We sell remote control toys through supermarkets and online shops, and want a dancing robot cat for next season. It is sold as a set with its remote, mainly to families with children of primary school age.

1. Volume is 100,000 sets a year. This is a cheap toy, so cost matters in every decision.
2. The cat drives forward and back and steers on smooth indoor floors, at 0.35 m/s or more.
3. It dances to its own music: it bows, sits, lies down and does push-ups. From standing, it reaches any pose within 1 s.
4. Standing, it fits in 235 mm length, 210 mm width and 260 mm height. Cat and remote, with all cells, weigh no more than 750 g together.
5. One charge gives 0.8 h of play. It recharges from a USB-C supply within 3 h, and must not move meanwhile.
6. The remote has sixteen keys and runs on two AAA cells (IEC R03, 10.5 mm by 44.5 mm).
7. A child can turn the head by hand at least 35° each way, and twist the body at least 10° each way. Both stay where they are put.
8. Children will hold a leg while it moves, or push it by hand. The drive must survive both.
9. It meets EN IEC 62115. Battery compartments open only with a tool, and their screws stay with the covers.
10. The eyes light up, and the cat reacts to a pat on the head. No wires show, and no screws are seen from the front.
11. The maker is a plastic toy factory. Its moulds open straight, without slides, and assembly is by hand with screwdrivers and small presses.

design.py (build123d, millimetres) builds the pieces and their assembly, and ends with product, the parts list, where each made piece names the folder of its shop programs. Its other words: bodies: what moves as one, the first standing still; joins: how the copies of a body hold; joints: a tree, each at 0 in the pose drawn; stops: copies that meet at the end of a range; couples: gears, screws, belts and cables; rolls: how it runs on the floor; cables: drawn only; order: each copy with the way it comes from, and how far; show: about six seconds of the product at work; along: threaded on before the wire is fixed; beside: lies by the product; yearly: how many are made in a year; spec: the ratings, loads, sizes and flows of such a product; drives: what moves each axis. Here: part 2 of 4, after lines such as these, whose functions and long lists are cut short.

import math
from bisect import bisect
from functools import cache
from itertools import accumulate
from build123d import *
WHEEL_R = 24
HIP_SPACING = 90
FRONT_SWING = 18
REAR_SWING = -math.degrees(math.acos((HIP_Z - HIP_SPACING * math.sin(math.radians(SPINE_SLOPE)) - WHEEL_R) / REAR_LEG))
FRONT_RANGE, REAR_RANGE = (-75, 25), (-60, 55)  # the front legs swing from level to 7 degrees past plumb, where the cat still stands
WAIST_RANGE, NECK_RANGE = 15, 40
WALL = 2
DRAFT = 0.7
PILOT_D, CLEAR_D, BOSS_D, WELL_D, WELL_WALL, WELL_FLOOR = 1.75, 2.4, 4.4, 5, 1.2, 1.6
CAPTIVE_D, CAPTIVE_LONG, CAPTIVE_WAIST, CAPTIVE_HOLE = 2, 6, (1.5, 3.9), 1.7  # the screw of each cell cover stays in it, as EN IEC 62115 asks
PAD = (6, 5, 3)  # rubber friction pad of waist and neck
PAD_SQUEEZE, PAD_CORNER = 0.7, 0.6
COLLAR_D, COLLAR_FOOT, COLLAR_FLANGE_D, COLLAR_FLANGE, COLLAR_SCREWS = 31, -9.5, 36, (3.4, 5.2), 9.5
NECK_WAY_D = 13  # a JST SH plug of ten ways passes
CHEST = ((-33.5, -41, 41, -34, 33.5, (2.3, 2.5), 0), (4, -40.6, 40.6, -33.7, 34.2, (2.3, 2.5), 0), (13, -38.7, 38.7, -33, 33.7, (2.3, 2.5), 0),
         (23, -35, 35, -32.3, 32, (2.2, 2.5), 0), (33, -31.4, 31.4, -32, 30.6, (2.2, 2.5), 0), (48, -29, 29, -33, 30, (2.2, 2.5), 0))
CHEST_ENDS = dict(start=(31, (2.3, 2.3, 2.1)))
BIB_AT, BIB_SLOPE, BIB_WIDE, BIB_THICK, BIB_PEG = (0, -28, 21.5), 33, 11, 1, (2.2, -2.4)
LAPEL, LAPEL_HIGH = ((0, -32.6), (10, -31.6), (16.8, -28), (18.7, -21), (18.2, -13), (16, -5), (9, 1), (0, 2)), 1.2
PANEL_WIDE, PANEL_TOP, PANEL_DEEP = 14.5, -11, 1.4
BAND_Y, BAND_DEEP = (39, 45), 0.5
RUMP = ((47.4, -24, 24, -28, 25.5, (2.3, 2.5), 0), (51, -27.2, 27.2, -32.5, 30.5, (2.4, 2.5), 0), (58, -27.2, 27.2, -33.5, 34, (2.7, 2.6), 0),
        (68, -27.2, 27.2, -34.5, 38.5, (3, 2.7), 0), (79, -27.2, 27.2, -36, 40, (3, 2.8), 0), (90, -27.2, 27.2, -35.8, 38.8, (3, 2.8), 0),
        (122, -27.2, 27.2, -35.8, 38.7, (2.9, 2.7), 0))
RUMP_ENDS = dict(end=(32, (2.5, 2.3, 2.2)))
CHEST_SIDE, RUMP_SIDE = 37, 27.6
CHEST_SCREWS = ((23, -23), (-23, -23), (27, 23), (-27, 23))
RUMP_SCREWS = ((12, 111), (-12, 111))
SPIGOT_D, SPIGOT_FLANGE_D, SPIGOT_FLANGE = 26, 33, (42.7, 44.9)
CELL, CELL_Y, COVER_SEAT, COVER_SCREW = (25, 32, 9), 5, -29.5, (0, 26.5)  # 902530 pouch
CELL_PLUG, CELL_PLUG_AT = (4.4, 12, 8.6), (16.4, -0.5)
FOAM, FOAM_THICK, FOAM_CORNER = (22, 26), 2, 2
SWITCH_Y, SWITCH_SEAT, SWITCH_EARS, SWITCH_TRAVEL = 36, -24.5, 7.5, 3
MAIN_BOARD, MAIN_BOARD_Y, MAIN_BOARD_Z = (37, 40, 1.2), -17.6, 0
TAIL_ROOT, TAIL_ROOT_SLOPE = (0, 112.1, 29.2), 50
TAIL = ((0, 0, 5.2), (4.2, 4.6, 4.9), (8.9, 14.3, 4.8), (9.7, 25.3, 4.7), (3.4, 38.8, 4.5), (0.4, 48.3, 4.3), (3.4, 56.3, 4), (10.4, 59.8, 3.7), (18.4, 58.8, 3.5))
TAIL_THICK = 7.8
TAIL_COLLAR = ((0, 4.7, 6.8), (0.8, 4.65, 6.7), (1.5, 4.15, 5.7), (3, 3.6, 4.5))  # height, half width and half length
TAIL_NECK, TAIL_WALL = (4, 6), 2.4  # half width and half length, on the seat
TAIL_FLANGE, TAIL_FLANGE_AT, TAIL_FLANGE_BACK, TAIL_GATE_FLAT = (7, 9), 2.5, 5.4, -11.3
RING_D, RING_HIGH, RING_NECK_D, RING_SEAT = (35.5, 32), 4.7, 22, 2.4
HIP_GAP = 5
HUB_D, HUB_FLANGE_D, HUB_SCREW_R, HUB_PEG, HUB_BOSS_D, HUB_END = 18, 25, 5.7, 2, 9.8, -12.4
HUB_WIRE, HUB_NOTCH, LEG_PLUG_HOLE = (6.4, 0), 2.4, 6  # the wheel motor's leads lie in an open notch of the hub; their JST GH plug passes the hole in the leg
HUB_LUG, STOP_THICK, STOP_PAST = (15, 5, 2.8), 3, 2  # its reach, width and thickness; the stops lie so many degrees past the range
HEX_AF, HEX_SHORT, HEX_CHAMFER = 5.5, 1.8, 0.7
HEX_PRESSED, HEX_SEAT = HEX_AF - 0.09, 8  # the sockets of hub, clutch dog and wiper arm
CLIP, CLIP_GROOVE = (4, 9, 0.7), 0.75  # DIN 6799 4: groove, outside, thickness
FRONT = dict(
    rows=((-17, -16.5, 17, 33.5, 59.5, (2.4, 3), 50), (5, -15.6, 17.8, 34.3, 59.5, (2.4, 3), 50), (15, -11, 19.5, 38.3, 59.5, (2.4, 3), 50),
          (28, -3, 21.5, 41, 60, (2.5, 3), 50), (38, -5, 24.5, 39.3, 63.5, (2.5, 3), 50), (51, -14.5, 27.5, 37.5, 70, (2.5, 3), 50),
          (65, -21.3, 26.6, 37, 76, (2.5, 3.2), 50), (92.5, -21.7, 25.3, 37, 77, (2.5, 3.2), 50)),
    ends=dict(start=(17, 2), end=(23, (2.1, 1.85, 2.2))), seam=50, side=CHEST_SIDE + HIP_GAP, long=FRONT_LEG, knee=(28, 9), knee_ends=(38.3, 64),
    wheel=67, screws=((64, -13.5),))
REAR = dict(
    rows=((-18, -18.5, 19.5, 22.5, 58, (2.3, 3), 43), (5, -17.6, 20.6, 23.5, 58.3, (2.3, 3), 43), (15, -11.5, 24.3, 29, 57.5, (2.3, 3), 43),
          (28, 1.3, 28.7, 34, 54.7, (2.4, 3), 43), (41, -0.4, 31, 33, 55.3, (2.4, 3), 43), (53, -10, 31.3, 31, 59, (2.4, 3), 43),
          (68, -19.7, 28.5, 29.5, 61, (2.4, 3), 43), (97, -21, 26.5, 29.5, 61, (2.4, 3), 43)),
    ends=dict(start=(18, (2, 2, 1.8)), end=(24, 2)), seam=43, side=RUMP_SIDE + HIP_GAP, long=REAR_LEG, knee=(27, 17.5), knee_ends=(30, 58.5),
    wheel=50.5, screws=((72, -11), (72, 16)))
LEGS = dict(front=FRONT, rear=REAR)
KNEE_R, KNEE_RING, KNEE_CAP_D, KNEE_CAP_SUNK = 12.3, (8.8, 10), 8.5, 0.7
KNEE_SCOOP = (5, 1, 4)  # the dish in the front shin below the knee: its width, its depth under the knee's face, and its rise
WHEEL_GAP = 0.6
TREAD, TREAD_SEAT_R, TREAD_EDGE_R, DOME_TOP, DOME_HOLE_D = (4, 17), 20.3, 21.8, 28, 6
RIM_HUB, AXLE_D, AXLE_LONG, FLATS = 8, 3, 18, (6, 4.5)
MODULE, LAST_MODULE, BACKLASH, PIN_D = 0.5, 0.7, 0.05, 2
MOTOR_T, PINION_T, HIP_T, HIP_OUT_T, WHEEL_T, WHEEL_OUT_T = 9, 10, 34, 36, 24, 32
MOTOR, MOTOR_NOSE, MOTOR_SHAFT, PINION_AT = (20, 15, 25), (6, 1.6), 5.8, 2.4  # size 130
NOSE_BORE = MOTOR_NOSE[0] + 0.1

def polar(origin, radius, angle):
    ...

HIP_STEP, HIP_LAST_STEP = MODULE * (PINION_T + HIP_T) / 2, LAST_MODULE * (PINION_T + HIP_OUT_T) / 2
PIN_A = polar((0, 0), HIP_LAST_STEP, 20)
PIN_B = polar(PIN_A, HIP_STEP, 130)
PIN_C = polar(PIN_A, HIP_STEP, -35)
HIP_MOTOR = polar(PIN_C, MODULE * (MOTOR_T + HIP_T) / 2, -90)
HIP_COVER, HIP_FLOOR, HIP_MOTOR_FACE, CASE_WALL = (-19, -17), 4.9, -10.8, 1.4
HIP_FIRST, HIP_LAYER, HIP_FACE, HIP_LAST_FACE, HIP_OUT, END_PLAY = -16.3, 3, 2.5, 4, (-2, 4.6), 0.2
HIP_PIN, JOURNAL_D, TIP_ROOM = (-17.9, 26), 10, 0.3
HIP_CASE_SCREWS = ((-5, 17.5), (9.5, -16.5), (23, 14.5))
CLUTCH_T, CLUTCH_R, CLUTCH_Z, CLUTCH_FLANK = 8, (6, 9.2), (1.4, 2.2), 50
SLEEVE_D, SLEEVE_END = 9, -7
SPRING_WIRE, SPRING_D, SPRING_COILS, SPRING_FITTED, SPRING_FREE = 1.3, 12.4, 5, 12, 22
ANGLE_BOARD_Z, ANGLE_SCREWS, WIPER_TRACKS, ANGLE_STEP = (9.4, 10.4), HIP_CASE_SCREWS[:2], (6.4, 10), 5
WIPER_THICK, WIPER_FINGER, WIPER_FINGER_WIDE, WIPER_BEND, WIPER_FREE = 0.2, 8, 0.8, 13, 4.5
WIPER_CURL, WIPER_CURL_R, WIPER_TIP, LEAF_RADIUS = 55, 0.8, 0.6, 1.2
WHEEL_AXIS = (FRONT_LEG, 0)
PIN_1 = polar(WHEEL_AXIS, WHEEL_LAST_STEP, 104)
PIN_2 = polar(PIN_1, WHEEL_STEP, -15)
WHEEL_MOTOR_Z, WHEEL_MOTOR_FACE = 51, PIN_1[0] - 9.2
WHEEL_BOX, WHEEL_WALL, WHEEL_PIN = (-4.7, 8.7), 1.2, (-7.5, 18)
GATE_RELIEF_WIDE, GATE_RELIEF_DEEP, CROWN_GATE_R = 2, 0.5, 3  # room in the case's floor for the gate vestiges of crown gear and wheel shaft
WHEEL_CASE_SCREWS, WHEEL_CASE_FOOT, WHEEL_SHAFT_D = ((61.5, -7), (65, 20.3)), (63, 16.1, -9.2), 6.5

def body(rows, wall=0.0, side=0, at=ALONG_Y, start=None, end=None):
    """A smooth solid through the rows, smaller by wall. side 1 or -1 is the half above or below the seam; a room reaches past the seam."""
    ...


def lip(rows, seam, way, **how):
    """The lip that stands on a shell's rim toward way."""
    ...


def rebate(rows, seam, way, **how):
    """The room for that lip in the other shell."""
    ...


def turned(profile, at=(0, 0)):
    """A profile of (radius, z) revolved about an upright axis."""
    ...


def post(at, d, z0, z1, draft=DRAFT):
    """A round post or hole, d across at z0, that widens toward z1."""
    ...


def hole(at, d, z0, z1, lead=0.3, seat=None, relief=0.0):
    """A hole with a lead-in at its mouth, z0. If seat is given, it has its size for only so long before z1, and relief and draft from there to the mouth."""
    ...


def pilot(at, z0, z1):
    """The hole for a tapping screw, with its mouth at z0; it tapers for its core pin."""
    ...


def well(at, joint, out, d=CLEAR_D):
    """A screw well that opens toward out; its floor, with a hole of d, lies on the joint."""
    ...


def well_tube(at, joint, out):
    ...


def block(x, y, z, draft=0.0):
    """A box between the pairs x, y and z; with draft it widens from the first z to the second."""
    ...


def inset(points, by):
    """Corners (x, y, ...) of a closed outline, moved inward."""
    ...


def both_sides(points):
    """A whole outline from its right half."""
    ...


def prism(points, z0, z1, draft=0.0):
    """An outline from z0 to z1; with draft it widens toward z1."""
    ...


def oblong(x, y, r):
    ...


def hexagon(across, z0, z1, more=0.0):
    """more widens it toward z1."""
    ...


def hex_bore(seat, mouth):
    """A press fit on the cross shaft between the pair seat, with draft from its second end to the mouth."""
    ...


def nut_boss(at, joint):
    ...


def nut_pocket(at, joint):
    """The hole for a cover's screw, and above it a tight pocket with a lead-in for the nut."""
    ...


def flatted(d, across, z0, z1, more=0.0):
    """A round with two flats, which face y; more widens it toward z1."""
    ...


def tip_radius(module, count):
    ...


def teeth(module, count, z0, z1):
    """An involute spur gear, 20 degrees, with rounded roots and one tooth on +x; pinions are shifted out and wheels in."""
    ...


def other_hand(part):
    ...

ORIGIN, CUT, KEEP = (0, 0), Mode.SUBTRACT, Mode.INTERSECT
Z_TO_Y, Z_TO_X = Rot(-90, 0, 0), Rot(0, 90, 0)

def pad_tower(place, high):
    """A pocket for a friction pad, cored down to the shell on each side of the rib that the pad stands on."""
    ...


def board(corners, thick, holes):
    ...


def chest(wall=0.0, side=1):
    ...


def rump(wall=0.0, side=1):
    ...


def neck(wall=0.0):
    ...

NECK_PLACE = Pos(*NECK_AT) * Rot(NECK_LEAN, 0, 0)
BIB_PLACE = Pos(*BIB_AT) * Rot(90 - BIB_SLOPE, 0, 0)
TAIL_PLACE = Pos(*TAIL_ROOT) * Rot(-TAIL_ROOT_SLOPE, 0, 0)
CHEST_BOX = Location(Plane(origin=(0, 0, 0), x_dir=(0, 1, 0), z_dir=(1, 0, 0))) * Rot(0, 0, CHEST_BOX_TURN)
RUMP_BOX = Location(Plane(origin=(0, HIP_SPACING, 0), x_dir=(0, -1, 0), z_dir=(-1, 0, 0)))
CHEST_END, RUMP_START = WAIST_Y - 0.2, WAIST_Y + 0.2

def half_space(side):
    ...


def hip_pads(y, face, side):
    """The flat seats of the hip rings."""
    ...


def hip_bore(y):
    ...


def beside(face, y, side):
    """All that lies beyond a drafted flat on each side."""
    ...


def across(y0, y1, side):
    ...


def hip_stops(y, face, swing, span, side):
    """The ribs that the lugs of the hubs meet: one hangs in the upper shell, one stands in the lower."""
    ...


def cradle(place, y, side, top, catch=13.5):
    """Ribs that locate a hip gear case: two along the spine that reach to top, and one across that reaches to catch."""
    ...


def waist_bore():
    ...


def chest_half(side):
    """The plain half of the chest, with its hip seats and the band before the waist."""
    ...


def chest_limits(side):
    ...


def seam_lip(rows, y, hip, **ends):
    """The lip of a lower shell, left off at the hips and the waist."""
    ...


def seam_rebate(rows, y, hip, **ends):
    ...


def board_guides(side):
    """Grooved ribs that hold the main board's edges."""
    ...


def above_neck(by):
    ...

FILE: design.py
def neck_socket():
    foot = (NECK_PLACE * Pos(0, 0, COLLAR_FOOT)).position
    return post((0, foot.Y - 0.3), COLLAR_D + 0.7, 25, 50).intersect(NECK_PLACE * block((-30, 30), (-30, 30), (COLLAR_FOOT, 20))).solid()


def neck_chimney(by=0.0):
    ellipses = [Wire([Edge.make_ellipse(long + by, wide + by, Plane(origin=(0, y, z), x_dir=(0, 1, 0)))]) for y, z, long, wide in ((3.5, 21, 25, 23), (1.5, 37, 14.5, 14.4))]
    return Solid.make_loft(ellipses, ruled=True).cut(NECK_PLACE * block((-40, 40), (-40, 40), (COLLAR_FOOT - WALL + by, 20))).solid()


COLLAR_HOLES = [(s * COLLAR_SCREWS, (NECK_PLACE * Pos(0, 0, COLLAR_FOOT - 1)).position.Y) for s in (1, -1)]
WAIST_KEY = (8, SPIGOT_FLANGE_D / 2 + 3)
WAIST_STOP_X = WAIST_KEY[1] * math.sin(math.radians(WAIST_RANGE)) + WAIST_KEY[0] / 2 * math.cos(math.radians(WAIST_RANGE)) + 0.05
BIB_WINDOW = oblong((-1.35, 1.35), (-27.6, -22.2), 1)


def make_upper_chest():
    """A raised lapel frames the bib, and runs out toward the breast."""
    with BuildPart() as room:
        add(chest(WALL, 1))
        add(neck_chimney())
        add([*chest_limits(1), *(post(p, BOSS_D, 0, 35) for p in CHEST_SCREWS), *board_guides(1), *cradle(CHEST_BOX, (16, 41), 1, 13)[:2],
             *hip_stops(0, CHEST_SIDE, FRONT_SWING, FRONT_RANGE, 1),
             *(block((s * WAIST_STOP_X, s * (WAIST_STOP_X + STOP_THICK)), (SPIGOT_FLANGE[0], CHEST_END - 1), (16, 35), DRAFT) for s in (1, -1))], mode=CUT)
    with BuildPart() as lapel:
        add([Pos(0, 0, LAPEL_HIGH) * shape for shape in (chest(), neck())])
        add(prism(both_sides(LAPEL), 45, 4, DRAFT), mode=KEEP)
        add([above_neck(0), BIB_PLACE * prism(inset(BIB, -0.15), -14, 10)], mode=CUT)
    with BuildPart() as part:
        add(chest_half(1))
        add(neck().cut(above_neck(0)))
        add(lapel.part)
        add(room.part, mode=CUT)
        add(seam_rebate(CHEST, (BAND_Y[0] - 1.7, 60), 0, **CHEST_ENDS), mode=CUT)
        add([hip_bore(0), waist_bore(), neck_socket(), post((0, COLLAR_HOLES[0][1]), NECK_WAY_D, 25, 45, 0), *(post(p, CLEAR_D + 0.3, 28, 45, 0) for p in COLLAR_HOLES),
             prism(BIB_WINDOW, 10, 35), *(pilot(p, 0, 14) for p in CHEST_SCREWS)], mode=CUT)
    return part.part


def eared(x, y, ear_x, ear_y, r):
    """An oblong, x to each side, whose front part reaches out to ear_x as far back as ear_y."""
    return ((-x, y[0], r), (ear_x, y[0], r), (ear_x, ear_y, r), (x, ear_y, 0.5), (x, y[1], r), (-x, y[1], r))


# The cell lies in a bay in the belly, and its plug in a pocket beside it, behind a rib. The plug passes endways through the window in the pocket's roof.
POCKET_X, POCKET_Y = CELL_PLUG_AT[0] + CELL_PLUG[0] / 2 + 0.3, CELL_PLUG_AT[1] + CELL_PLUG[1] / 2 + 4.5
BAY = eared(CELL[0] / 2 + 0.4, (CELL_Y - CELL[1] / 2 - 0.4, CELL_Y + CELL[1] / 2 + 0.4), POCKET_X, POCKET_Y, 1)
PLUG_WINDOW = oblong((CELL_PLUG_AT[0] - CELL_PLUG[0] / 2 - 0.2, POCKET_X - 0.1), (POCKET_Y - CELL_PLUG[2] - 1.2, POCKET_Y - 0.4), 0.7)
BAY_ROOF = COVER_SEAT + CELL[2] + FOAM_THICK * 0.7
COVER = eared(CELL[0] / 2 + 2, (CELL_Y - CELL[1] / 2 - 1.6, COVER_SCREW[1] + 4.6), POCKET_X + 1.6, POCKET_Y + 1.6, 3)
COVER_CUP = COVER_SEAT + 1.4
TONGUE_X, TONGUE_Y, TONGUE_Z = (-4, 4), COVER[0][1] - 1.6, (COVER_SEAT - 1.7, COVER_SEAT - 0.5)
SWITCH_SLOT = oblong((-3.3, 3.3), (SWITCH_Y - 1.7, SWITCH_Y + 1.7), DRAFT)
SWITCH_RECESS = oblong((-4.6, 4.6), (SWITCH_Y - 3, SWITCH_Y + 3), 2)
SWITCH_SCREWS = [(s * SWITCH_EARS, SWITCH_Y) for s in (1, -1)]
WAIST_PAD_PLACE = Pos(0, CHEST_END - WALL - PAD[1] / 2, -SPIGOT_FLANGE_D / 2 + PAD_SQUEEZE - PAD[2])


def tongue_pocket():
    """The window over the ledge that holds the cover's tongue."""
    return block((TONGUE_X[0] - 0.3, TONGUE_X[1] + 0.3), (TONGUE_Y - 0.4, BAY[0][1] + 1), (TONGUE_Z[0] - 0.05, BAY_ROOF + 2), DRAFT)


def make_lower_chest():
    edge = oblong((-PANEL_WIDE, PANEL_WIDE), (-PANEL_TOP, 45), 4.5)
    with BuildPart() as panel:
        add(Z_TO_Y * prism(edge, -40, -17))
        add(Pos(0, PANEL_DEEP, 0) * chest(0, -1), mode=CUT)
    with BuildPart() as backing:
        add(Z_TO_Y * prism(inset(edge, -1.5), -40, -16))
        add(Pos(0, PANEL_DEEP - 0.5, 0) * chest(WALL, -1), mode=CUT)
    with BuildPart() as room:
        add(chest(WALL, -1))
        add(backing.part, mode=CUT)
        add([*chest_limits(-1), *(well_tube(p, 0, -35) for p in CHEST_SCREWS), *(post((x * 1.08, y * 1.1), 7, -1.5, -35) for x, y in CHEST_SCREWS[:2]), *board_guides(-1),
             prism(inset(BAY, -1.3), BAY_ROOF + 1.4, -40, DRAFT),
             prism(inset(COVER, -1.4), COVER_SEAT + 1.5, -40), nut_boss(COVER_SCREW, COVER_CUP), post(COVER_SCREW, 10.2, COVER_CUP + 1.3, -40),
             prism(inset(SWITCH_RECESS, -1.2), SWITCH_SEAT, -40, DRAFT), *(post(p, BOSS_D, SWITCH_SEAT, -40) for p in SWITCH_SCREWS),
             pad_tower(WAIST_PAD_PLACE, 1.8), *cradle(CHEST_BOX, (-9, 21), -1, 9), *hip_stops(0, CHEST_SIDE, FRONT_SWING, FRONT_RANGE, -1)], mode=CUT)
    with BuildPart() as part:
        add(chest_half(-1))
        add(panel.part, mode=CUT)
        add(room.part, mode=CUT)
        add(seam_lip(CHEST, (BAND_Y[0] - 2, 60), 0, **CHEST_ENDS))
        add([hip_bore(0), waist_bore(), *(well(p, 0, -35) for p in CHEST_SCREWS), prism(BAY, BAY_ROOF, -40, DRAFT), prism(inset(COVER, -0.2), COVER_SEAT, -40),
             post(COVER_SCREW, 7.8, COVER_CUP, -40), *nut_pocket(COVER_SCREW, COVER_CUP),
             tongue_pocket(), prism(PLUG_WINDOW, BAY_ROOF - 1, BAY_ROOF + 2), prism(SWITCH_SLOT, SWITCH_SEAT + 1, -30), prism(SWITCH_RECESS, SWITCH_SEAT - 1.4, -40, DRAFT), *(pilot(p, SWITCH_SEAT, SWITCH_SEAT - 6.5) for p in SWITCH_SCREWS)], mode=CUT)
        add(block((BAY[3][0] + 0.05, BAY[3][0] + 1), (CELL_PLUG_AT[1] - CELL_PLUG[1] / 2, POCKET_Y + 0.7), (COVER_SEAT + 0.1, BAY_ROOF + 0.3), DRAFT))
    return part.part


def make_cell_cover():
    with BuildPart() as dish:
        add([prism(oblong((x - 2.9, x + 2.9), (BAY[0][1] + 1.5, BAY[-1][1] - 6), 1), COVER_SEAT + 1, -40) for x in (-7, 0, 7)])
        add(chest(WALL - 0.2, -1), mode=KEEP)
    with BuildPart() as part:
        add(chest(0, -1))
        add(prism(COVER, COVER_SEAT, -40), mode=KEEP)
        add(dish.part, mode=CUT)
        add([post(COVER_SCREW, 7, COVER_CUP, COVER_SEAT - 0.5), block(TONGUE_X, (TONGUE_Y, COVER[0][1] + 1), TONGUE_Z)])
        add(well(COVER_SCREW, COVER_CUP, -40, CAPTIVE_HOLE), mode=CUT)
    return part.part


def make_cell_foam():
    with BuildPart() as part:
        with BuildSketch():
            RectangleRounded(*FOAM, FOAM_CORNER)
        extrude(amount=FOAM_THICK)
    return part.part


BIB = ((-BIB_WIDE, -12, BIB_WIDE - 1), (BIB_WIDE, -12, BIB_WIDE - 1), (BIB_WIDE + 2.5, 20, 1), (-BIB_WIDE - 2.5, 20, 1))


def make_bib():
    """It lies on the throat, and folds over the neck's rim to the collar."""
    with BuildPart() as part:
        add(neck(-BIB_THICK - 0.05))
        add(BIB_PLACE * prism(BIB, -14, 10), mode=KEEP)
        add(neck(-0.05).cut(above_neck(0.05)), mode=CUT)
        add([above_neck(BIB_THICK), NECK_PLACE * post(ORIGIN, COLLAR_D + 0.3, COLLAR_FOOT - 4, 10, 0)], mode=CUT)
        add(BIB_PLACE * post((0, BIB_PEG[0]), 2.4, BIB_PEG[1], 0.4, 0))
    return part.part


def spigot(side):
    """The rump's half of the waist: a hollow spigot with a flange."""
    r, flange, (front, back) = SPIGOT_D / 2, SPIGOT_FLANGE_D / 2, SPIGOT_FLANGE
    ring = turned(((r - 2, front - 0.1), (flange, front + 0.05), (flange, back - 0.05), (r, back + 0.1), (r, RUMP_START + 1.5), (r - 2, RUMP_START + 1.5)))
    return (Z_TO_Y * ring).intersect(half_space(side)).solid()


def rump_half(side):
    with BuildPart() as part:
        add(rump(0, side))
        add(hip_pads(HIP_SPACING, RUMP_SIDE, side))
        add([*beside(RUMP_SIDE, (HIP_SPACING - 25, HIP_SPACING + 25), side), across(30, RUMP_START, side)], mode=CUT)
        add(spigot(side))
    return part.part


def rump_room(side):
    """The inside of the rump, with flat seats for the flanges of the hubs."""
    inner = RUMP_SIDE - RING_SEAT + 0.15
    with BuildPart() as seats:
        add(Pos(0, HIP_SPACING, 0) * Z_TO_X * post(ORIGIN, 2 * HUB_LUG[0] + 1.2, -30, 30, 0))
        add(block((-inner, inner), (0, 130), (-side * 0.2, side * 30), -DRAFT), mode=KEEP)
    with BuildPart() as room:
        add(rump(WALL, side))
        add(seats.part)
        add([across(30, RUMP_START + WALL + 0.5, side), *hip_stops(HIP_SPACING, RUMP_SIDE, REAR_SWING, REAR_RANGE, side)], mode=CUT)
    return room.part


def waist_way():
    return Z_TO_Y * post(ORIGIN, SPIGOT_D - 3.8, 40, RUMP_START + 4.5, 0)


def oval(wide, long, z, y=0.0):
    """An ellipse of half width wide and half length long, at height z."""
    return Wire([Edge.make_ellipse(long, wide, Plane(origin=(0, y, z), x_dir=(0, 1, 0)))])


def tail_hole(by=0.0):
    """It is upright, for the mould."""
    seat = TAIL_PLACE * Face(oval(TAIL_NECK[0] - by, TAIL_NECK[1] - by, 0))
    return Solid.extrude(Pos(0, 0, 0.5) * seat, (0, 0, -6))


def above_tail(z):
    """All that lies above the plane z over the tail's seat."""
    return TAIL_PLACE * block((-20, 20), (-20, 20), (z, 10))


def make_upper_rump():
    with BuildPart() as room:
        add(rump_room(1))
        add([*(post(p, BOSS_D, 0, 45) for p in RUMP_SCREWS), *cradle(RUMP_BOX, (56, 102), 1, 11, 19.5), above_tail(-TAIL_WALL)], mode=CUT)
    with BuildPart() as part:
        add(rump_half(1))
        add(block((-WAIST_KEY[0] / 2, WAIST_KEY[0] / 2), (SPIGOT_FLANGE[0] + 0.15, SPIGOT_FLANGE[1] - 0.15), (WAIST_KEY[1], SPIGOT_FLANGE_D / 2 - 1), DRAFT))
        add(TAIL_PLACE * Solid.make_loft([oval(*(v + more for v in TAIL_COLLAR[0][1:]), z) for more, z in ((0.2, 0), (3, -2))]))
        add(above_tail(0), mode=CUT)
        add(room.part, mode=CUT)
        add(seam_rebate(RUMP, (30, 52.7), HIP_SPACING, **RUMP_ENDS), mode=CUT)
        add([hip_bore(HIP_SPACING), waist_way(), tail_hole(), *(pilot(p, 0, 19) for p in RUMP_SCREWS)], mode=CUT)
    return part.part


def make_lower_rump():
    with BuildPart() as room:
        add(rump_room(-1))
        add([*(well_tube(p, 0, -40) for p in RUMP_SCREWS), *cradle(RUMP_BOX, (56, 109), -1, 7)], mode=CUT)
    with BuildPart() as part:
        add(rump_half(-1))
        add(room.part, mode=CUT)
        add(seam_lip(RUMP, (30, 53), HIP_SPACING, **RUMP_ENDS))
        add([hip_bore(HIP_SPACING), waist_way(), *(well(p, 0, -40) for p in RUMP_SCREWS)], mode=CUT)
    return part.part


TAIL_FRAME = Location(Plane(origin=TAIL_ROOT, x_dir=(0, 1, 0), z_dir=(1, 0, 0)))


def make_tail():
    """x backward, y up, z across; the origin is the middle of its root. It is drawn through the rump from inside, until its collar snaps out and its flange bears."""
    path = Edge.make_spline([Vector(x, y) for x, y, _ in TAIL], tangents=[Vector(*polar(ORIGIN, 1, 90 - TAIL_ROOT_SLOPE)), Vector(1, -0.35)])
    run = [0, *accumulate(math.dist(a[:2], b[:2]) for a, b in zip(TAIL, TAIL[1:]))]

    def ring(t, size=1.0, past=0.0):
        k = min(bisect(run, t * run[-1]), len(run) - 1)
        r = TAIL[k - 1][2] + (TAIL[k][2] - TAIL[k - 1][2]) * (t * run[-1] - run[k - 1]) / (run[k] - run[k - 1])
        plane = Plane(origin=path @ t + (path % t) * past, x_dir=(path % t).cross(Vector(0, 0, 1)), z_dir=path % t)
        return Wire([Edge.make_ellipse(r * size, min(r - 0.1, TAIL_THICK / 2) * size, plane)])

    tip = [ring(1, math.cos(a), TAIL[-1][2] * math.sin(a)) for a in map(math.radians, (30, 55, 78))]
    with BuildPart() as root:
        add(TAIL_PLACE * Solid.make_loft([oval(*TAIL_FLANGE, z, TAIL_FLANGE_AT) for z in (-TAIL_WALL, -TAIL_FLANGE_BACK)]))
        add(rump(WALL + 0.05), mode=KEEP)
        add([tail_hole(0.1).cut(above_tail(0)), TAIL_PLACE * Solid.make_loft([oval(wide, long, z) for z, wide, long in TAIL_COLLAR], ruled=True)])
    with BuildPart() as part:
        add(Solid.make_loft([*(ring(k / 26) for k in range(27)), *tip]))
        add(TAIL_FRAME.inverse() * root.part)
        split(bisect_by=Plane.ZX.offset(TAIL_GATE_FLAT))
    return part.part


# ---------------------------------------------------------------- Hips, legs and wheels
HUB_SCREWS = ((0, HUB_SCREW_R), (0, -HUB_SCREW_R))
HUB_FLANGE = (-HIP_GAP - RING_SEAT - 0.25, -HIP_GAP - RING_SEAT - 1.85)


def make_hip_ring():
    """z outward from its seat on the torso."""
    big, small, bore, neck_r = RING_D[0] / 2, RING_D[1] / 2, HUB_D / 2 + 0.15, RING_NECK_D / 2
    with BuildPart() as part:
        with BuildSketch(Plane.XZ):
            Polygon((bore + 0.3, -RING_SEAT), (neck_r - 0.3, -RING_SEAT), (neck_r, 0.3 - RING_SEAT), (neck_r + 0.06, RING_HIGH - 1.6), (small - 1, RING_HIGH - 1.6), (big - 1.6, 0),
                    (big, 0), (big - 0.1, 0.8), (small + 0.3, RING_HIGH - 0.3), (small - 0.3, RING_HIGH), (bore, RING_HIGH), (bore + 0.07, 0.3 - RING_SEAT), align=None)
        revolve(axis=Axis.Z)
    return part.part


def hub_notch():
    return block((HUB_BOSS_D / 2 + 0.5, HUB_FLANGE_D), (-HUB_NOTCH / 2, HUB_NOTCH / 2), (HUB_FLANGE[1], 1), DRAFT)


def make_hip_hub():
    """z outward, 0 at the leg's face; x along the leg. It is pressed on the cross shaft until that meets the socket's floor."""
    r, boss, (outer, inner) = HUB_D / 2, HUB_BOSS_D / 2, HUB_FLANGE
    with BuildPart() as part:
        add(turned(((0, 0), (r - 0.4, 0), (r - 0.04, -0.4), (r + 0.03, outer), (HUB_FLANGE_D / 2, outer), (HUB_FLANGE_D / 2, inner), (r - 1.45, inner), (r - 1.55, -1.6),
                    (boss + 0.12, -1.6), (boss, HUB_END), (0, HUB_END))))
        add(block((-HUB_LUG[0], 1 - HUB_FLANGE_D / 2), (-HUB_LUG[1] / 2, HUB_LUG[1] / 2), (outer, outer - HUB_LUG[2])))
        add([*(turned(((0, HUB_PEG), (BOSS_D / 2 - 0.3, HUB_PEG), (BOSS_D / 2, HUB_PEG - 0.3), (BOSS_D / 2, -1), (BOSS_D / 2 - 0.05, -5), (0, -5)), p) for p in HUB_SCREWS)])
        add([*hex_bore((-HEX_SHORT, -HEX_SHORT - HEX_SEAT), HUB_END), hexagon(HEX_PRESSED, HUB_END + 0.5, HUB_END - 0.1, 0.8), hub_notch(), *(pilot(p, HUB_PEG, -3.9) for p in HUB_SCREWS)], mode=CUT)
    return part.part


def limb(leg, wall=0.0, side=1):
    return body(leg["rows"], wall, side, Plane.XY, **leg["ends"])


def knee(leg, side, wall=0.0):
    """Half of the knee's barrel, with its rounded edge."""
    r, seam, end = KNEE_R - wall, leg["seam"] - side * 0.3 * bool(wall), leg["knee_ends"][side > 0] - side * wall
    with BuildPart() as part:
        add(post(leg["knee"], 2 * r, seam, end, -2))
        fillet(part.edges().filter_by(GeomType.CIRCLE).sort_by(Axis.Z)[-1 if side > 0 else 0], 0.5 if wall else 1.6)
    return part.part


def knee_ring(leg, side):
    end = leg["knee_ends"][side > 0]
    return turned(((KNEE_RING[0] - 0.2, end + side), (KNEE_RING[1] + 0.2, end + side), (KNEE_RING[1], end - side * 0.5), (KNEE_RING[0], end - side * 0.5)), leg["knee"])


def knee_scoop(leg, wall=0.0):
    wide, deep, rise = KNEE_SCOOP
    floor = leg["knee_ends"][1] - deep - wall
    return turned(((0, floor), (KNEE_R - 0.5, floor), (KNEE_R + wide, floor + rise), (0, floor + rise)), leg["knee"])


def wheel_recess(leg, wall=0.0):
    return post((leg["long"], 0), 2 * (WHEEL_R + 1 + wall), leg["wheel"] - WHEEL_GAP - wall, 90, 3)


def hip_flat(leg, wall=0.0):
    return post(ORIGIN, RING_D[0] + 1.5 + 2 * wall, leg["side"] + wall, 15, 3)


def leg_wells(leg):
    return (leg["knee"], *leg["screws"])


CASE_FOOT_Z = WHEEL_MOTOR_Z + WHEEL_CASE_FOOT[2]

@cache
def inner_leg(name):
    leg = LEGS[name]
    seam, side, driven = leg["seam"], leg["side"], leg is FRONT
    with BuildPart() as room:
        add(limb(leg, WALL, -1))
        add(knee(leg, -1, WALL))
        add([hip_flat(leg, WALL), *(post(p, BOSS_D + 2.6, side + HUB_PEG + WELL_FLOOR, side) for p in HUB_SCREWS), *(well_tube(p, seam, 20) for p in leg_wells(leg))], mode=CUT)
        if driven:
            add(well_tube(WHEEL_CASE_FOOT[:2], CASE_FOOT_Z, 30), mode=CUT)
    with BuildPart() as part:
        add(limb(leg, 0, -1))
        add(hip_flat(leg), mode=CUT)
        add(knee(leg, -1).cut(post(ORIGIN, RING_D[1] + 1, side, side - HIP_GAP, 23)))
        add(lip(leg["rows"], seam, 1, at=Plane.XY, **leg["ends"]).cut(post(leg["knee"], 2 * KNEE_R, seam - 1, seam + 2, 0)))
        add(room.part, mode=CUT)
        add([knee_ring(leg, -1), *(hole(p, BOSS_D + 0.1, side, side + HUB_PEG) for p in HUB_SCREWS),
             *(post(p, CLEAR_D, side, side + 5, 0) for p in HUB_SCREWS), *(well(p, seam, 20) for p in leg_wells(leg))], mode=CUT)
        if driven:
            add([well(WHEEL_CASE_FOOT[:2], CASE_FOOT_Z, 30), post(HUB_WIRE, LEG_PLUG_HOLE, side - 1, side + 3, 0)], mode=CUT)
    return part.part


AXLE_GRIP = AXLE_LONG - RIM_HUB - 0.6
CASE_SPIGOT_D = WHEEL_SHAFT_D + 2.7


@cache
def outer_leg(name):
    leg = LEGS[name]
    seam, axis, face, end = leg["seam"], (leg["long"], 0), leg["wheel"] - WHEEL_GAP, leg["knee_ends"][1]
    with BuildPart() as room:
        add(limb(leg, WALL, 1))
        if leg is FRONT:
            add(knee_scoop(leg, WALL), mode=CUT)
        add(knee(leg, 1, WALL))
        add([wheel_recess(leg, WALL), *(post(p, BOSS_D, seam, 80) for p in leg_wells(leg))], mode=CUT)
    with BuildPart() as part:
        add(limb(leg, 0, 1))
        add([wheel_recess(leg), *[knee_scoop(leg)] * (leg is FRONT)], mode=CUT)
        add(knee(leg, 1))
        add(room.part, mode=CUT)
        add(rebate(leg["rows"], seam, 1, at=Plane.XY, **leg["ends"]).cut(post(leg["knee"], 2 * KNEE_R - 0.5, seam - 2, seam + 2, 0)), mode=CUT)
        add([knee_ring(leg, 1), post(leg["knee"], KNEE_CAP_D + 0.1, end - KNEE_CAP_SUNK, end + 1, 0), pilot(leg["knee"], seam, seam + 7), hole(leg["knee"], PILOT_D, end - KNEE_CAP_SUNK, end - 4.7, 0.15), *(pilot(p, seam, face - 1.2) for p in leg["screws"])], mode=CUT)
        if leg is FRONT:
            add(hole(axis, CASE_SPIGOT_D + 0.1, face - WALL, face + 1), mode=CUT)
        else:
            add([post(axis, 6.4, face - AXLE_GRIP - 1.2, face - 1), post(axis, 7, face + 0.35, face - 1)])
            add(hole(axis, AXLE_D - 0.05, face + 0.35, face - AXLE_GRIP - 0.1, seat=6.5), mode=CUT)
    return part.part


def make_left_front_inner_shell():
    return inner_leg("front")


def make_left_front_outer_shell():
    return outer_leg("front")


def make_left_rear_inner_shell():
    return inner_leg("rear")


def make_left_rear_outer_shell():
    return outer_leg("rear")


def make_right_front_inner_shell():
    return other_hand(inner_leg("front"))


def make_right_front_outer_shell():
    return other_hand(outer_leg("front"))


def make_right_rear_inner_shell():
    return other_hand(inner_leg("rear"))


def make_right_rear_outer_shell():
    return other_hand(outer_leg("rear"))


def make_knee_cap():
    """It plugs the far end of the knee's screw boss; z = 0 is the knee's face."""
    r = PILOT_D / 2 - 0.04
    with BuildPart() as part:
        with BuildSketch(Plane.XZ):
            Polygon((0, 0.4), (KNEE_CAP_D / 2 - 0.4, 0.4), (KNEE_CAP_D / 2, 0), (KNEE_CAP_D / 2, -KNEE_CAP_SUNK), (r, -KNEE_CAP_SUNK), (r, -4), (r - 0.3, -4.4), (0, -4.4), align=None)
        revolve(axis=Axis.Z)
    return part.part


RIM_BORE_R, RIM_TOP, TREAD_KEYS = TREAD_SEAT_R - 1.6, TREAD[1] - 0.1, 6


def tread_keys(wide, z0, z1):
    return [Rot(0, 0, 360 * k / TREAD_KEYS) * block((TREAD_SEAT_R - 0.6, TREAD_SEAT_R + wide / 2), (-wide / 2, wide / 2), (z0, z1)) for k in range(TREAD_KEYS)]


def rim(hub_d):
    with BuildPart() as part:
        with BuildSketch(Plane.XZ):
            Polygon((0, 0), (WHEEL_R - 1.9, 0), (WHEEL_R - 1.1, 0.6), (WHEEL_R - 0.3, TREAD[0]), (TREAD_SEAT_R + 0.1, TREAD[0]), (TREAD_SEAT_R - 0.07, RIM_TOP - 0.4), (TREAD_SEAT_R - 0.4, RIM_TOP),
                    (RIM_BORE_R + 0.3, RIM_TOP), (RIM_BORE_R, RIM_TOP - 0.3), (RIM_BORE_R - 0.2, 1.7), (hub_d / 2 + 0.1, 1.7), (hub_d / 2, RIM_HUB), (0, RIM_HUB), align=None)
        revolve(axis=Axis.Z)
        add(tread_keys(1.6, TREAD[0] - 0.5, TREAD[0] + 2.8))
        add([Rot(0, 0, 60 * k) * block((hub_d / 2 - 0.3, RIM_BORE_R + 0.3), (-0.5, 0.5), (4.5, 1.5), 1) for k in range(6)])
    return part.part


def make_front_rim():
    with BuildPart() as part:
        add(rim(9.5))
        add([flatted(FLATS[0] + 0.06, FLATS[1] + 0.06, -1, 3), flatted(FLATS[0] + 0.06, FLATS[1] + 0.06, 3, RIM_HUB + 1, 0.15)], mode=CUT)
    return part.part


def make_rear_rim():
    with BuildPart() as part:
        add(rim(7))
        add(hole(ORIGIN, AXLE_D + 0.15, RIM_HUB, -1, seat=3.5), mode=CUT)
    return part.part


TREAD_CROWN = 7


def tread(bore, taper):
    with BuildPart() as part:
        with BuildSketch(Plane.XZ):
            with BuildLine():
                ThreePointArc((WHEEL_R - 0.2, TREAD[0]), (WHEEL_R, TREAD_CROWN), (TREAD_EDGE_R, TREAD[1]))
                Polyline((TREAD_EDGE_R, TREAD[1]), (bore - taper, TREAD[1]), (bore, TREAD[0]), (WHEEL_R - 0.2, TREAD[0]))
            make_face()
        revolve(axis=Axis.Z)
        add(tread_keys(1.8, TREAD[0] - 1, TREAD[0] + 3), mode=CUT)
    return part.part


def make_front_tread():
    """Soft, for grip; it is stretched over the rim, and keyed to it."""
    return tread(TREAD_SEAT_R - 0.02, 0.13)


def make_rear_tread():
    """Hard, so that it skids sideways when the front wheels steer; it is keyed to the rim, and the dome keeps it on."""
    return tread(TREAD_SEAT_R + 0.27, 0.17)


DOME_SPIGOT = (RIM_BORE_R - 1.6, TREAD[1] - 3)


def dome(play):
    r, z, edge = RIM_BORE_R - play, TREAD[1], TREAD_EDGE_R - 0.15
    with BuildPart() as part:
        with BuildSketch(Plane.XZ):
            with BuildLine():
                Spline((edge, z), (14.5, z + 7.7), (0, DOME_TOP), tangents=((-0.42, 1), (-1, 0)))
                Line((0, DOME_TOP), (0, DOME_TOP - 1.8))
                Spline((0, DOME_TOP - 1.8), (11.5, z + 7.1), (DOME_SPIGOT[0] - 0.1, z + 3.4), tangents=((1, 0), (1, -0.95)))
                Polyline((DOME_SPIGOT[0] - 0.1, z + 3.4), DOME_SPIGOT, (r - 0.4, DOME_SPIGOT[1]), (r, DOME_SPIGOT[1] + 0.4), (r + 0.02, z), (edge, z))
            make_face()
        revolve(axis=Axis.Z)
    return part.part


def make_rear_dome():
    """It is cemented into the rim."""
    return dome(0.09)


def make_front_dome():
    """Its screw clamps it, with the rim, on the wheel's shaft."""
    with BuildPart() as part:
        add(dome(0.25))
        add(post(ORIGIN, DOME_HOLE_D + 2 * WELL_WALL, RIM_HUB, DOME_TOP - 1.2))
        add([post(ORIGIN, DOME_HOLE_D - 0.4, RIM_HUB + WELL_FLOOR, DOME_TOP + 1), post(ORIGIN, CLEAR_D, 0, DOME_TOP, 0)], mode=CUT)
    return part.part


AXLE_HEAD = (5.4, 1.2)
AXLE_PROFILE = ((0, AXLE_HEAD[1]), (AXLE_HEAD[0] / 2 - 0.3, AXLE_HEAD[1]), (AXLE_HEAD[0] / 2, AXLE_HEAD[1] - 0.3), (AXLE_HEAD[0] / 2, 0), (AXLE_D / 2, 0),
                (AXLE_D / 2, 0.4 - AXLE_LONG), (AXLE_D / 2 - 0.3, -AXLE_LONG), (0, -AXLE_LONG))


def make_axle_pin():
    """z = 0 under its head; the end is knurled."""
    with BuildPart() as part:
        with BuildSketch(Plane.XZ):
            Polygon(*AXLE_PROFILE, align=None)
        revolve(axis=Axis.Z)
    return part.part


# ---------------------------------------------------------------- Hip gearbox
def hip_case_circles(wall):
    """The circles that the case wraps, counterclockwise, larger by wall."""
    wheel, output, corner = MODULE * (HIP_T / 2 + 1) + 0.4, LAST_MODULE * (HIP_OUT_T / 2 + 1) + 0.3, MOTOR[1] / 2 + 0.5
    x, y = HIP_MOTOR
    return [(c, r + wall) for c, r in ((ORIGIN, output), (HIP_CASE_SCREWS[1], 1.2), ((x - 3.9, y), corner), ((x + 3.9, y), corner), (PIN_C, wheel), (HIP_CASE_SCREWS[2], 1.2),
                                        (PIN_B, wheel), (HIP_CASE_SCREWS[0], 1.2))]


def wrapped(circles, z):
    """The outline that a band round the circles takes."""
    count = 720
    owner = [max(circles, key=lambda c: c[0][0] * math.cos(a) + c[0][1] * math.sin(a) + c[1]) for a in (2 * math.pi * k / count for k in range(count))]
    used = [c for k, c in enumerate(owner) if c != owner[k - 1]]
    ways = [math.degrees(math.atan2(b[0][1] - a[0][1], b[0][0] - a[0][0]) - math.acos((a[1] - b[1]) / math.dist(a[0], b[0]))) for a, b in zip(used, used[1:] + used[:1])]
    edges = []
    for k, (c, r) in enumerate(used):
        sweep, (d, s) = (ways[k] - ways[k - 1]) % 360, used[(k + 1) % len(used)]
        edges += [Edge.make_three_point_arc(*((*polar(c, r, ways[k - 1] + sweep * f), z) for f in (0, 0.5, 1))), Edge.make_line((*polar(c, r, ways[k]), z), (*polar(d, s, ways[k]), z))]
    return Wire(edges)


def hip_tub(wall, z0, z1, draft=0.6):
    """The case's outline at the cover, narrowing toward the floor."""
    lean = lambda z: wall - (z - HIP_COVER[1]) * math.tan(math.radians(draft))
    return Solid.make_loft([wrapped(hip_case_circles(lean(z)), z) for z in (z0, z1)], ruled=True)


def can(by, z0, z1, draft=0.0, at=ORIGIN):
    """The motor's section, larger by by at z0."""
    return Pos(*at) * flatted(MOTOR[0] + 2 * by, MOTOR[1] + 2 * by, z0, z1, 2 * abs(z1 - z0) * math.tan(math.radians(draft)))


HIP_MOTOR_BACK = HIP_MOTOR_FACE + MOTOR[2]
HIP_GEAR_LONG, HIP_THIRD_LONG = 2 * HIP_LAYER - 0.1, HIP_LAYER + HIP_LAST_FACE + 0.1
HIP_THIRD, HIP_LAST = HIP_FIRST + 2 * HIP_LAYER, HIP_FIRST + 3 * HIP_LAYER
HIP_PINS = (PIN_A, PIN_B, PIN_C)
HIP_STACKS = ((HIP_FIRST + HIP_LAYER, HIP_OUT[1]), (HIP_THIRD, HIP_THIRD + HIP_THIRD_LONG), (HIP_FIRST, HIP_FIRST + HIP_GEAR_LONG))
HIP_PIN_TOP, HIP_BACK = sum(HIP_PIN), HIP_FLOOR + CASE_WALL
JOURNAL_TOP = HIP_BACK + 1.5
CLIP_SEATS = (HIP_COVER[0], JOURNAL_TOP)
MOTOR_LEADS = [(HIP_MOTOR[0] + s * 7.2, HIP_MOTOR[1]) for s in (1, -1)]


def make_hip_case():
    """Its pins stand in blind holes at both ends; all bores and teeth are greased. Beside the last gear's wheel, the boss of pin C is only a half tube."""
    mouth = HIP_COVER[1]
    last_wheel = post(PIN_A, 2 * HIP_STEP, HIP_LAST + HIP_LAST_FACE + 2 * TIP_ROOM, mouth)
    with BuildPart() as part:
        add(hip_tub(CASE_WALL, mouth, HIP_BACK))
        add([can(CASE_WALL - 0.1, HIP_MOTOR_BACK + CASE_WALL, HIP_FLOOR, DRAFT, HIP_MOTOR), post(ORIGIN, JOURNAL_D + 3, JOURNAL_TOP - 0.1, HIP_FLOOR),
             *(post(p, BOSS_D, HIP_PIN_TOP + 1, HIP_FLOOR) for p in HIP_PINS), *(post(p, BOSS_D, ANGLE_BOARD_Z[0], HIP_FLOOR) for p in ANGLE_SCREWS)])
        add([hip_tub(0, mouth - 1, HIP_FLOOR), can(0.05, HIP_MOTOR_BACK, mouth - 1, DRAFT, HIP_MOTOR)], mode=CUT)
        bosses = [post(p, 4.2, top + END_PLAY, HIP_FLOOR + 0.5) for p, (_, top) in zip(HIP_PINS, HIP_STACKS)]
        add([*bosses[:2], bosses[2].cut(last_wheel), post(ORIGIN, JOURNAL_D + 3, HIP_OUT[1] + 0.05, HIP_FLOOR + 0.5),
             *(post(p, BOSS_D, mouth, HIP_FLOOR + 0.5) for p in HIP_CASE_SCREWS)])
        add([hole(ORIGIN, JOURNAL_D + 0.2, HIP_OUT[1] + 0.05, JOURNAL_TOP), *(hole(p, PIN_D - 0.03, top + END_PLAY, HIP_PIN_TOP, 0.2, 3, 0.1) for p, (_, top) in zip(HIP_PINS, HIP_STACKS)),
             *(pilot(p, mouth, HIP_FLOOR - 4.4) for p in HIP_CASE_SCREWS), *(pilot(p, ANGLE_BOARD_Z[0], HIP_FLOOR - 3) for p in ANGLE_SCREWS),
             post(HIP_MOTOR, 10.2, HIP_MOTOR_BACK - 1, HIP_MOTOR_BACK + 3, 0), prism(oblong((HIP_MOTOR[0] - 8.8, HIP_MOTOR[0] + 8.8), (HIP_MOTOR[1] - 1.6, HIP_MOTOR[1] + 1.6), 1), HIP_MOTOR_BACK - 1, HIP_MOTOR_BACK + 3)], mode=CUT)
    return part.part


def pinion_room():
    return post(HIP_MOTOR, NOSE_BORE + 0.7, HIP_MOTOR_FACE - MOTOR_NOSE[1] - 0.2, HIP_COVER[0] - 1)


def make_hip_cover():
    """Its tower bears on the motor's face and seats the motor's nose; it is open where the first gear meets the pinion."""
    outside, inside = HIP_COVER
    tower = post(HIP_MOTOR, NOSE_BORE + 3, HIP_MOTOR_FACE, inside).cut(post(PIN_C, 2 * (tip_radius(MODULE, HIP_T) + TIP_ROOM), inside, HIP_MOTOR_FACE + 1))
    with BuildPart() as part:
        add(Solid.extrude(Face(wrapped(hip_case_circles(CASE_WALL), inside)), (0, 0, outside - inside)))
        add([tower, *(post(p, 3.8, low - 0.1, inside) for p, (low, _) in zip(HIP_PINS, HIP_STACKS))])
        add(Solid.extrude(Face(wrapped(hip_case_circles(-0.1), inside)), (0, 0, 0.55)).cut(Solid.extrude(Face(wrapped(hip_case_circles(-1.1), inside)), (0, 0, 1)),
            *(post(p, BOSS_D + 0.4, inside - 1, inside + 1, 0) for p in HIP_CASE_SCREWS)))
        add([hole(ORIGIN, JOURNAL_D + 0.2, inside, outside - 1), *(hole(p, PIN_D + 0.05, low - 0.1, HIP_PIN[0] - 0.1, 0.2, 3) for p, (low, _) in zip(HIP_PINS, HIP_STACKS)),
             hole(HIP_MOTOR, NOSE_BORE, HIP_MOTOR_FACE, inside), pinion_room(), *(post(p, CLEAR_D, outside - 1, inside + 1, 0) for p in HIP_CASE_SCREWS)], mode=CUT)
    return part.part


def compound_gear(count, face, long, module=MODULE):
    """A wheel on z = 0 with a pinion on top, cored between hub and rim."""
    web = min(face - 0.8, 2.4)
    with BuildPart() as part:
        add(teeth(MODULE, count, 0, face))
        add(turned(((module * 6.4, web), (MODULE * count / 2 - 1.9, web), (MODULE * count / 2 - 1.8, face + 1), (module * 6.4 - 0.1, face + 1))), mode=CUT)
        add(teeth(module, PINION_T, face, long))
        add(hole(ORIGIN, PIN_D + 0.1, 0, long + 1, 0.2), mode=CUT)
    return part.part


def make_hip_gear():
    return compound_gear(HIP_T, HIP_FACE, HIP_GEAR_LONG)


def make_hip_third_gear():
    return compound_gear(HIP_T, HIP_FACE, HIP_THIRD_LONG)


def make_hip_last_gear():
    return compound_gear(HIP_T, HIP_LAST_FACE, HIP_OUT[1] - HIP_LAST, LAST_MODULE)


def make_pinion():
    with BuildPart() as part:
        add(teeth(MODULE, MOTOR_T, 0, MOTOR_SHAFT - PINION_AT))
        add(hole(ORIGIN, PIN_D - 0.08, 0, 5, 0.2), mode=CUT)
    return part.part


# The clutch: the dog is pressed on the cross shaft, and the output gear turns and slides on the dog's sleeve. The spring presses their teeth together with 42 N,
# and the gear rides over at 0.4 to 0.65 N m, which puts 26 to 38 MPa on the last two meshes. A clip at each end of the stack takes the spring's thrust into the shaft,
# so the clutch is built on an arbor press and goes into the case as one unit; both clips pass the journals' bores.
def dogs(z0, z1, first):
    """The clutch's teeth, with their feet at z0."""
    ramp = math.degrees(abs(z1 - z0) * math.tan(math.radians(CLUTCH_FLANK)) / (sum(CLUTCH_R) / 2))

    def face(middle, half, z):
        outer = CLUTCH_R[1] - (0.1 if z == z0 else 0.4)
        return Wire.make_polygon([Vector(*polar(ORIGIN, r, middle + s * half), z) for r, s in ((CLUTCH_R[0], -1), (outer, -1), (outer, 1), (CLUTCH_R[0], 1))])

    half = 90 / CLUTCH_T - 0.25
    return [Solid.make_loft([face(a, half + ramp / 2, z0), face(a, half - ramp / 2, z1)], ruled=True) for a in (first + 360 * k / CLUTCH_T for k in range(CLUTCH_T))]


SPRING_SEAT, SPRING_GUIDE_R = HIP_OUT[0] - SPRING_FITTED, SPRING_D / 2 - SPRING_WIRE - 0.2


def make_hip_output_gear():
    low, high = HIP_OUT
    with BuildPart() as part:
        add(teeth(LAST_MODULE, HIP_OUT_T, low, high))
        add(post(ORIGIN, 2 * CLUTCH_R[1] + 1, CLUTCH_Z[0], high + 1, 1), mode=CUT)
        add(dogs(*CLUTCH_Z, 0))
        add(hole(ORIGIN, SLEEVE_D + 0.2, CLUTCH_Z[0], low - 1), mode=CUT)
    return part.part


def make_clutch_dog():
    face, back, journal, sleeve = CLUTCH_Z[1], HIP_OUT[1], JOURNAL_D / 2, SLEEVE_D / 2
    with BuildPart() as part:
        add(turned(((0, SLEEVE_END), (sleeve - 0.35, SLEEVE_END), (sleeve - 0.05, SLEEVE_END + 0.3), (sleeve + 0.04, face), (CLUTCH_R[1], face), (CLUTCH_R[1], back), (journal, back),
                    (journal, JOURNAL_TOP - 0.3), (journal - 0.3, JOURNAL_TOP), (0, JOURNAL_TOP))))
        add(dogs(*CLUTCH_Z[::-1], 180 / CLUTCH_T))
        add(hex_bore((JOURNAL_TOP + 1, JOURNAL_TOP - HEX_SEAT), SLEEVE_END - 1), mode=CUT)
    return part.part


def make_spring_seat():
    end, flange, r, journal = CLIP_SEATS[0], HIP_COVER[1] + 0.15, SPRING_D / 2 + 0.2, JOURNAL_D / 2
    with BuildPart() as part:
        add(turned(((0, end), (journal - 0.3, end), (journal, end + 0.3), (journal, flange), (r, flange), (r, SPRING_SEAT), (SPRING_GUIDE_R, SPRING_SEAT),
                    (SPRING_GUIDE_R - 0.05, SPRING_SEAT + 1.8), (SPRING_GUIDE_R - 0.4, SPRING_SEAT + 2.2), (0, SPRING_SEAT + 2.2))))
        add(hexagon(HEX_AF + 0.1, end - 1, 0), mode=CUT)
    return part.part


def coil(outer, wire, long):
    with BuildPart() as part:
        with BuildSketch():
            Circle(outer / 2)
            Circle(outer / 2 - wire, mode=CUT)
        extrude(amount=long)
    return part.part


def make_clutch_spring():
    return coil(SPRING_D, SPRING_WIRE, SPRING_FITTED)


def shaft_half(leg):
    return leg["side"] - HEX_SHORT


def clip_groove(s):
    """The walls of the groove on the side s of the gearbox, the inner one first; the spring pushes the clip against the outer one."""
    outer = CLIP_SEATS[s > 0] + s * CLIP[2]
    return outer - s * CLIP_GROOVE, outer


def cross_shaft(leg):
    """z as in its gearbox. Each end has a chamfer, and a groove for a clip."""
    end, corner = shaft_half(leg), HEX_AF / math.sqrt(3)
    with BuildPart() as part:
        with BuildSketch():
            RegularPolygon(HEX_AF / 2, 6, major_radius=False)
        extrude(amount=end, both=True)
        for s in (1, -1):
            inner, outer = clip_groove(s)
            add(turned(((CLIP[0] / 2, outer), (corner + 1, outer), (corner + 1, inner), (CLIP[0] / 2, inner))), mode=CUT)
            add(turned(((corner - HEX_CHAMFER, s * end), (corner + 1, s * end), (corner + 1, s * (end - HEX_CHAMFER - 1)))), mode=CUT)
    return part.part


def make_front_cross_shaft():
    return cross_shaft(FRONT)


def make_rear_cross_shaft():
    return cross_shaft(REAR)


# The wiper's two fingers point along -y from a base that two pegs hold. Their curled tips ride on the board's greased tracks, each with 0.17 N, at 280 MPa.
WIPER_ROOT, WIPER_BASE, WIPER_ARM_THICK, WIPER_HUB_D, WIPER_HUB_END = 0.4, 3.2, 1.4, 9, 16.5
WIPER_HOLE_D, WIPER_PEG_D, WIPER_PEG_HEAD = 1.4, 1.25, (1.9, 0.55)
WIPER_ARCS, WIPER_SLOPE = LEAF_RADIUS + WIPER_THICK + WIPER_CURL_R, math.radians(WIPER_BEND)
WIPER_REACH = WIPER_ROOT + WIPER_ARCS * math.sin(WIPER_SLOPE) + WIPER_FINGER * math.cos(WIPER_SLOPE)
WIPER_Z = ANGLE_BOARD_Z[1] + WIPER_ARCS * (1 - math.cos(WIPER_SLOPE)) + WIPER_FINGER * math.sin(WIPER_SLOPE)
WIPER_PEGS = [(x, WIPER_REACH + WIPER_BASE / 2) for x in (WIPER_TRACKS[0] - 0.3, WIPER_TRACKS[1] - 0.7)]
WIPER_X = (WIPER_TRACKS[0] - 1.7, WIPER_TRACKS[1] + 0.7)


def make_wiper_arm(staked=True):
    """It is pressed on the cross shaft as far as the clip. Its two pegs are headed cold over the wiper, in an arbor press."""
    foot, low, r, far, (head_d, head) = JOURNAL_TOP + CLIP[2], WIPER_Z + WIPER_THICK, WIPER_HUB_D / 2, WIPER_REACH + WIPER_BASE + 0.3, WIPER_PEG_HEAD
    proud = 0 if staked else head * (head_d / WIPER_PEG_D) ** 2
    with BuildPart() as part:
        add(turned(((0, foot), (r - 0.06, foot), (r, low), (r - 0.06, WIPER_HUB_END), (0, WIPER_HUB_END))))
        add(prism(((-1, 1, 0.5), (WIPER_X[1] + 0.3, 1, 1), (WIPER_X[1] + 0.3, far, 1), (WIPER_X[0] - 1, far, 1)), low, low + WIPER_ARM_THICK))
        add([post(p, WIPER_PEG_D, low + 0.1, WIPER_Z - proud, 0) for p in WIPER_PEGS])
        if staked:
            add([post(p, head_d, WIPER_Z, WIPER_Z - head, 0) for p in WIPER_PEGS])
        add(hex_bore((WIPER_HUB_END + 1, WIPER_HUB_END - 4), foot - 1), mode=CUT)
    return part.part


def make_wiper():
    """Its base on z = 0, fingers toward +y and up; it is fitted upside down."""
    with BuildSketch() as finger:
        with BuildLine():
            root = Line((0, WIPER_THICK / 2), (WIPER_ROOT, WIPER_THICK / 2))
            bend = JernArc(root @ 1, root % 1, LEAF_RADIUS + WIPER_THICK / 2, WIPER_BEND)
            leaf = PolarLine(bend @ 1, WIPER_FINGER, WIPER_BEND)
            curl = JernArc(leaf @ 1, leaf % 1, WIPER_CURL_R + WIPER_THICK / 2, -WIPER_CURL)
            PolarLine(curl @ 1, WIPER_TIP, WIPER_BEND - WIPER_CURL)
        trace(line_width=WIPER_THICK)
    with BuildPart() as part:
        with BuildSketch():
            with Locations((sum(WIPER_X) / 2, -WIPER_BASE / 2)):
                Rectangle(WIPER_X[1] - WIPER_X[0], WIPER_BASE)
            with Locations(*((x, -WIPER_BASE / 2) for x, _ in WIPER_PEGS)):
                Circle(WIPER_HOLE_D / 2, mode=CUT)
        extrude(amount=WIPER_THICK)
        with BuildSketch(*(Plane.YZ.offset(x) for x in WIPER_TRACKS)):
            add(finger.sketch)
        extrude(amount=WIPER_FINGER_WIDE / 2, both=True)
    return part.part


ANGLE_BORE = WIPER_HUB_D + 0.8
ANGLE_BOARD = ((-14.3, -5.9), (-5.9, -14.3), (7, -19.5), (12.3, -19.5), (12, -5), (16, -1.5), (25, -1.5), (25, 14), (14, 21), (-5.5, 21), (-8.5, 18), (-14.3, 5.9))


def make_angle_board():
    return board(ANGLE_BOARD, ANGLE_BOARD_Z[1] - ANGLE_BOARD_Z[0], [(ORIGIN, ANGLE_BORE), *((p, CLEAR_D) for p in ANGLE_SCREWS)])


def make_main_board():
    x, y = MAIN_BOARD[0] / 2, MAIN_BOARD[1] / 2
    return board(((-x, -y), (x, -y), (x, y), (-x, y)), MAIN_BOARD[2], [])


# ---------------------------------------------------------------- Wheel gearbox
WHEEL_PINS = (PIN_1, PIN_2)
WHEEL_MOTOR_BACK = WHEEL_MOTOR_FACE - MOTOR[2]
WHEEL_MOTOR_PLACE = Pos(WHEEL_MOTOR_FACE, PIN_1[1], 0) * Location(Plane(origin=(0, 0, 0), x_dir=(0, 1, 0), z_dir=(1, 0, 0)))
WHEEL_STUB = (4, -7.3)
CASE_SPIGOT_TOP = FRONT["wheel"] - WHEEL_GAP - WHEEL_MOTOR_Z


def wheel_chamber(side, wall):
    """The gears' room on one side of the motor's axis, larger by wall."""
    rooms = ((WHEEL_AXIS, MODULE * (WHEEL_OUT_T + 2) + 0.9), (PIN_1, MODULE * (WHEEL_T + 2) + 1.2), (PIN_2, MODULE * (WHEEL_T + 2) + 0.9))
    return [post(p, d + 2 * wall - 0.2, WHEEL_BOX[side > 0] + side * wall, 0) for p, d in rooms]


def gate_reliefs(floor):
    """A ring groove under the crown gear's gate, and a hole under that of the wheel's shaft."""
    inner, outer, low = CROWN_GATE_R - GATE_RELIEF_WIDE / 2, CROWN_GATE_R + GATE_RELIEF_WIDE / 2, floor - GATE_RELIEF_DEEP
    return [turned(((inner, low), (outer, low), (outer, floor), (inner, floor)), PIN_1), post(WHEEL_AXIS, GATE_RELIEF_WIDE, WHEEL_STUB[1], WHEEL_STUB[1] - 2, 0)]
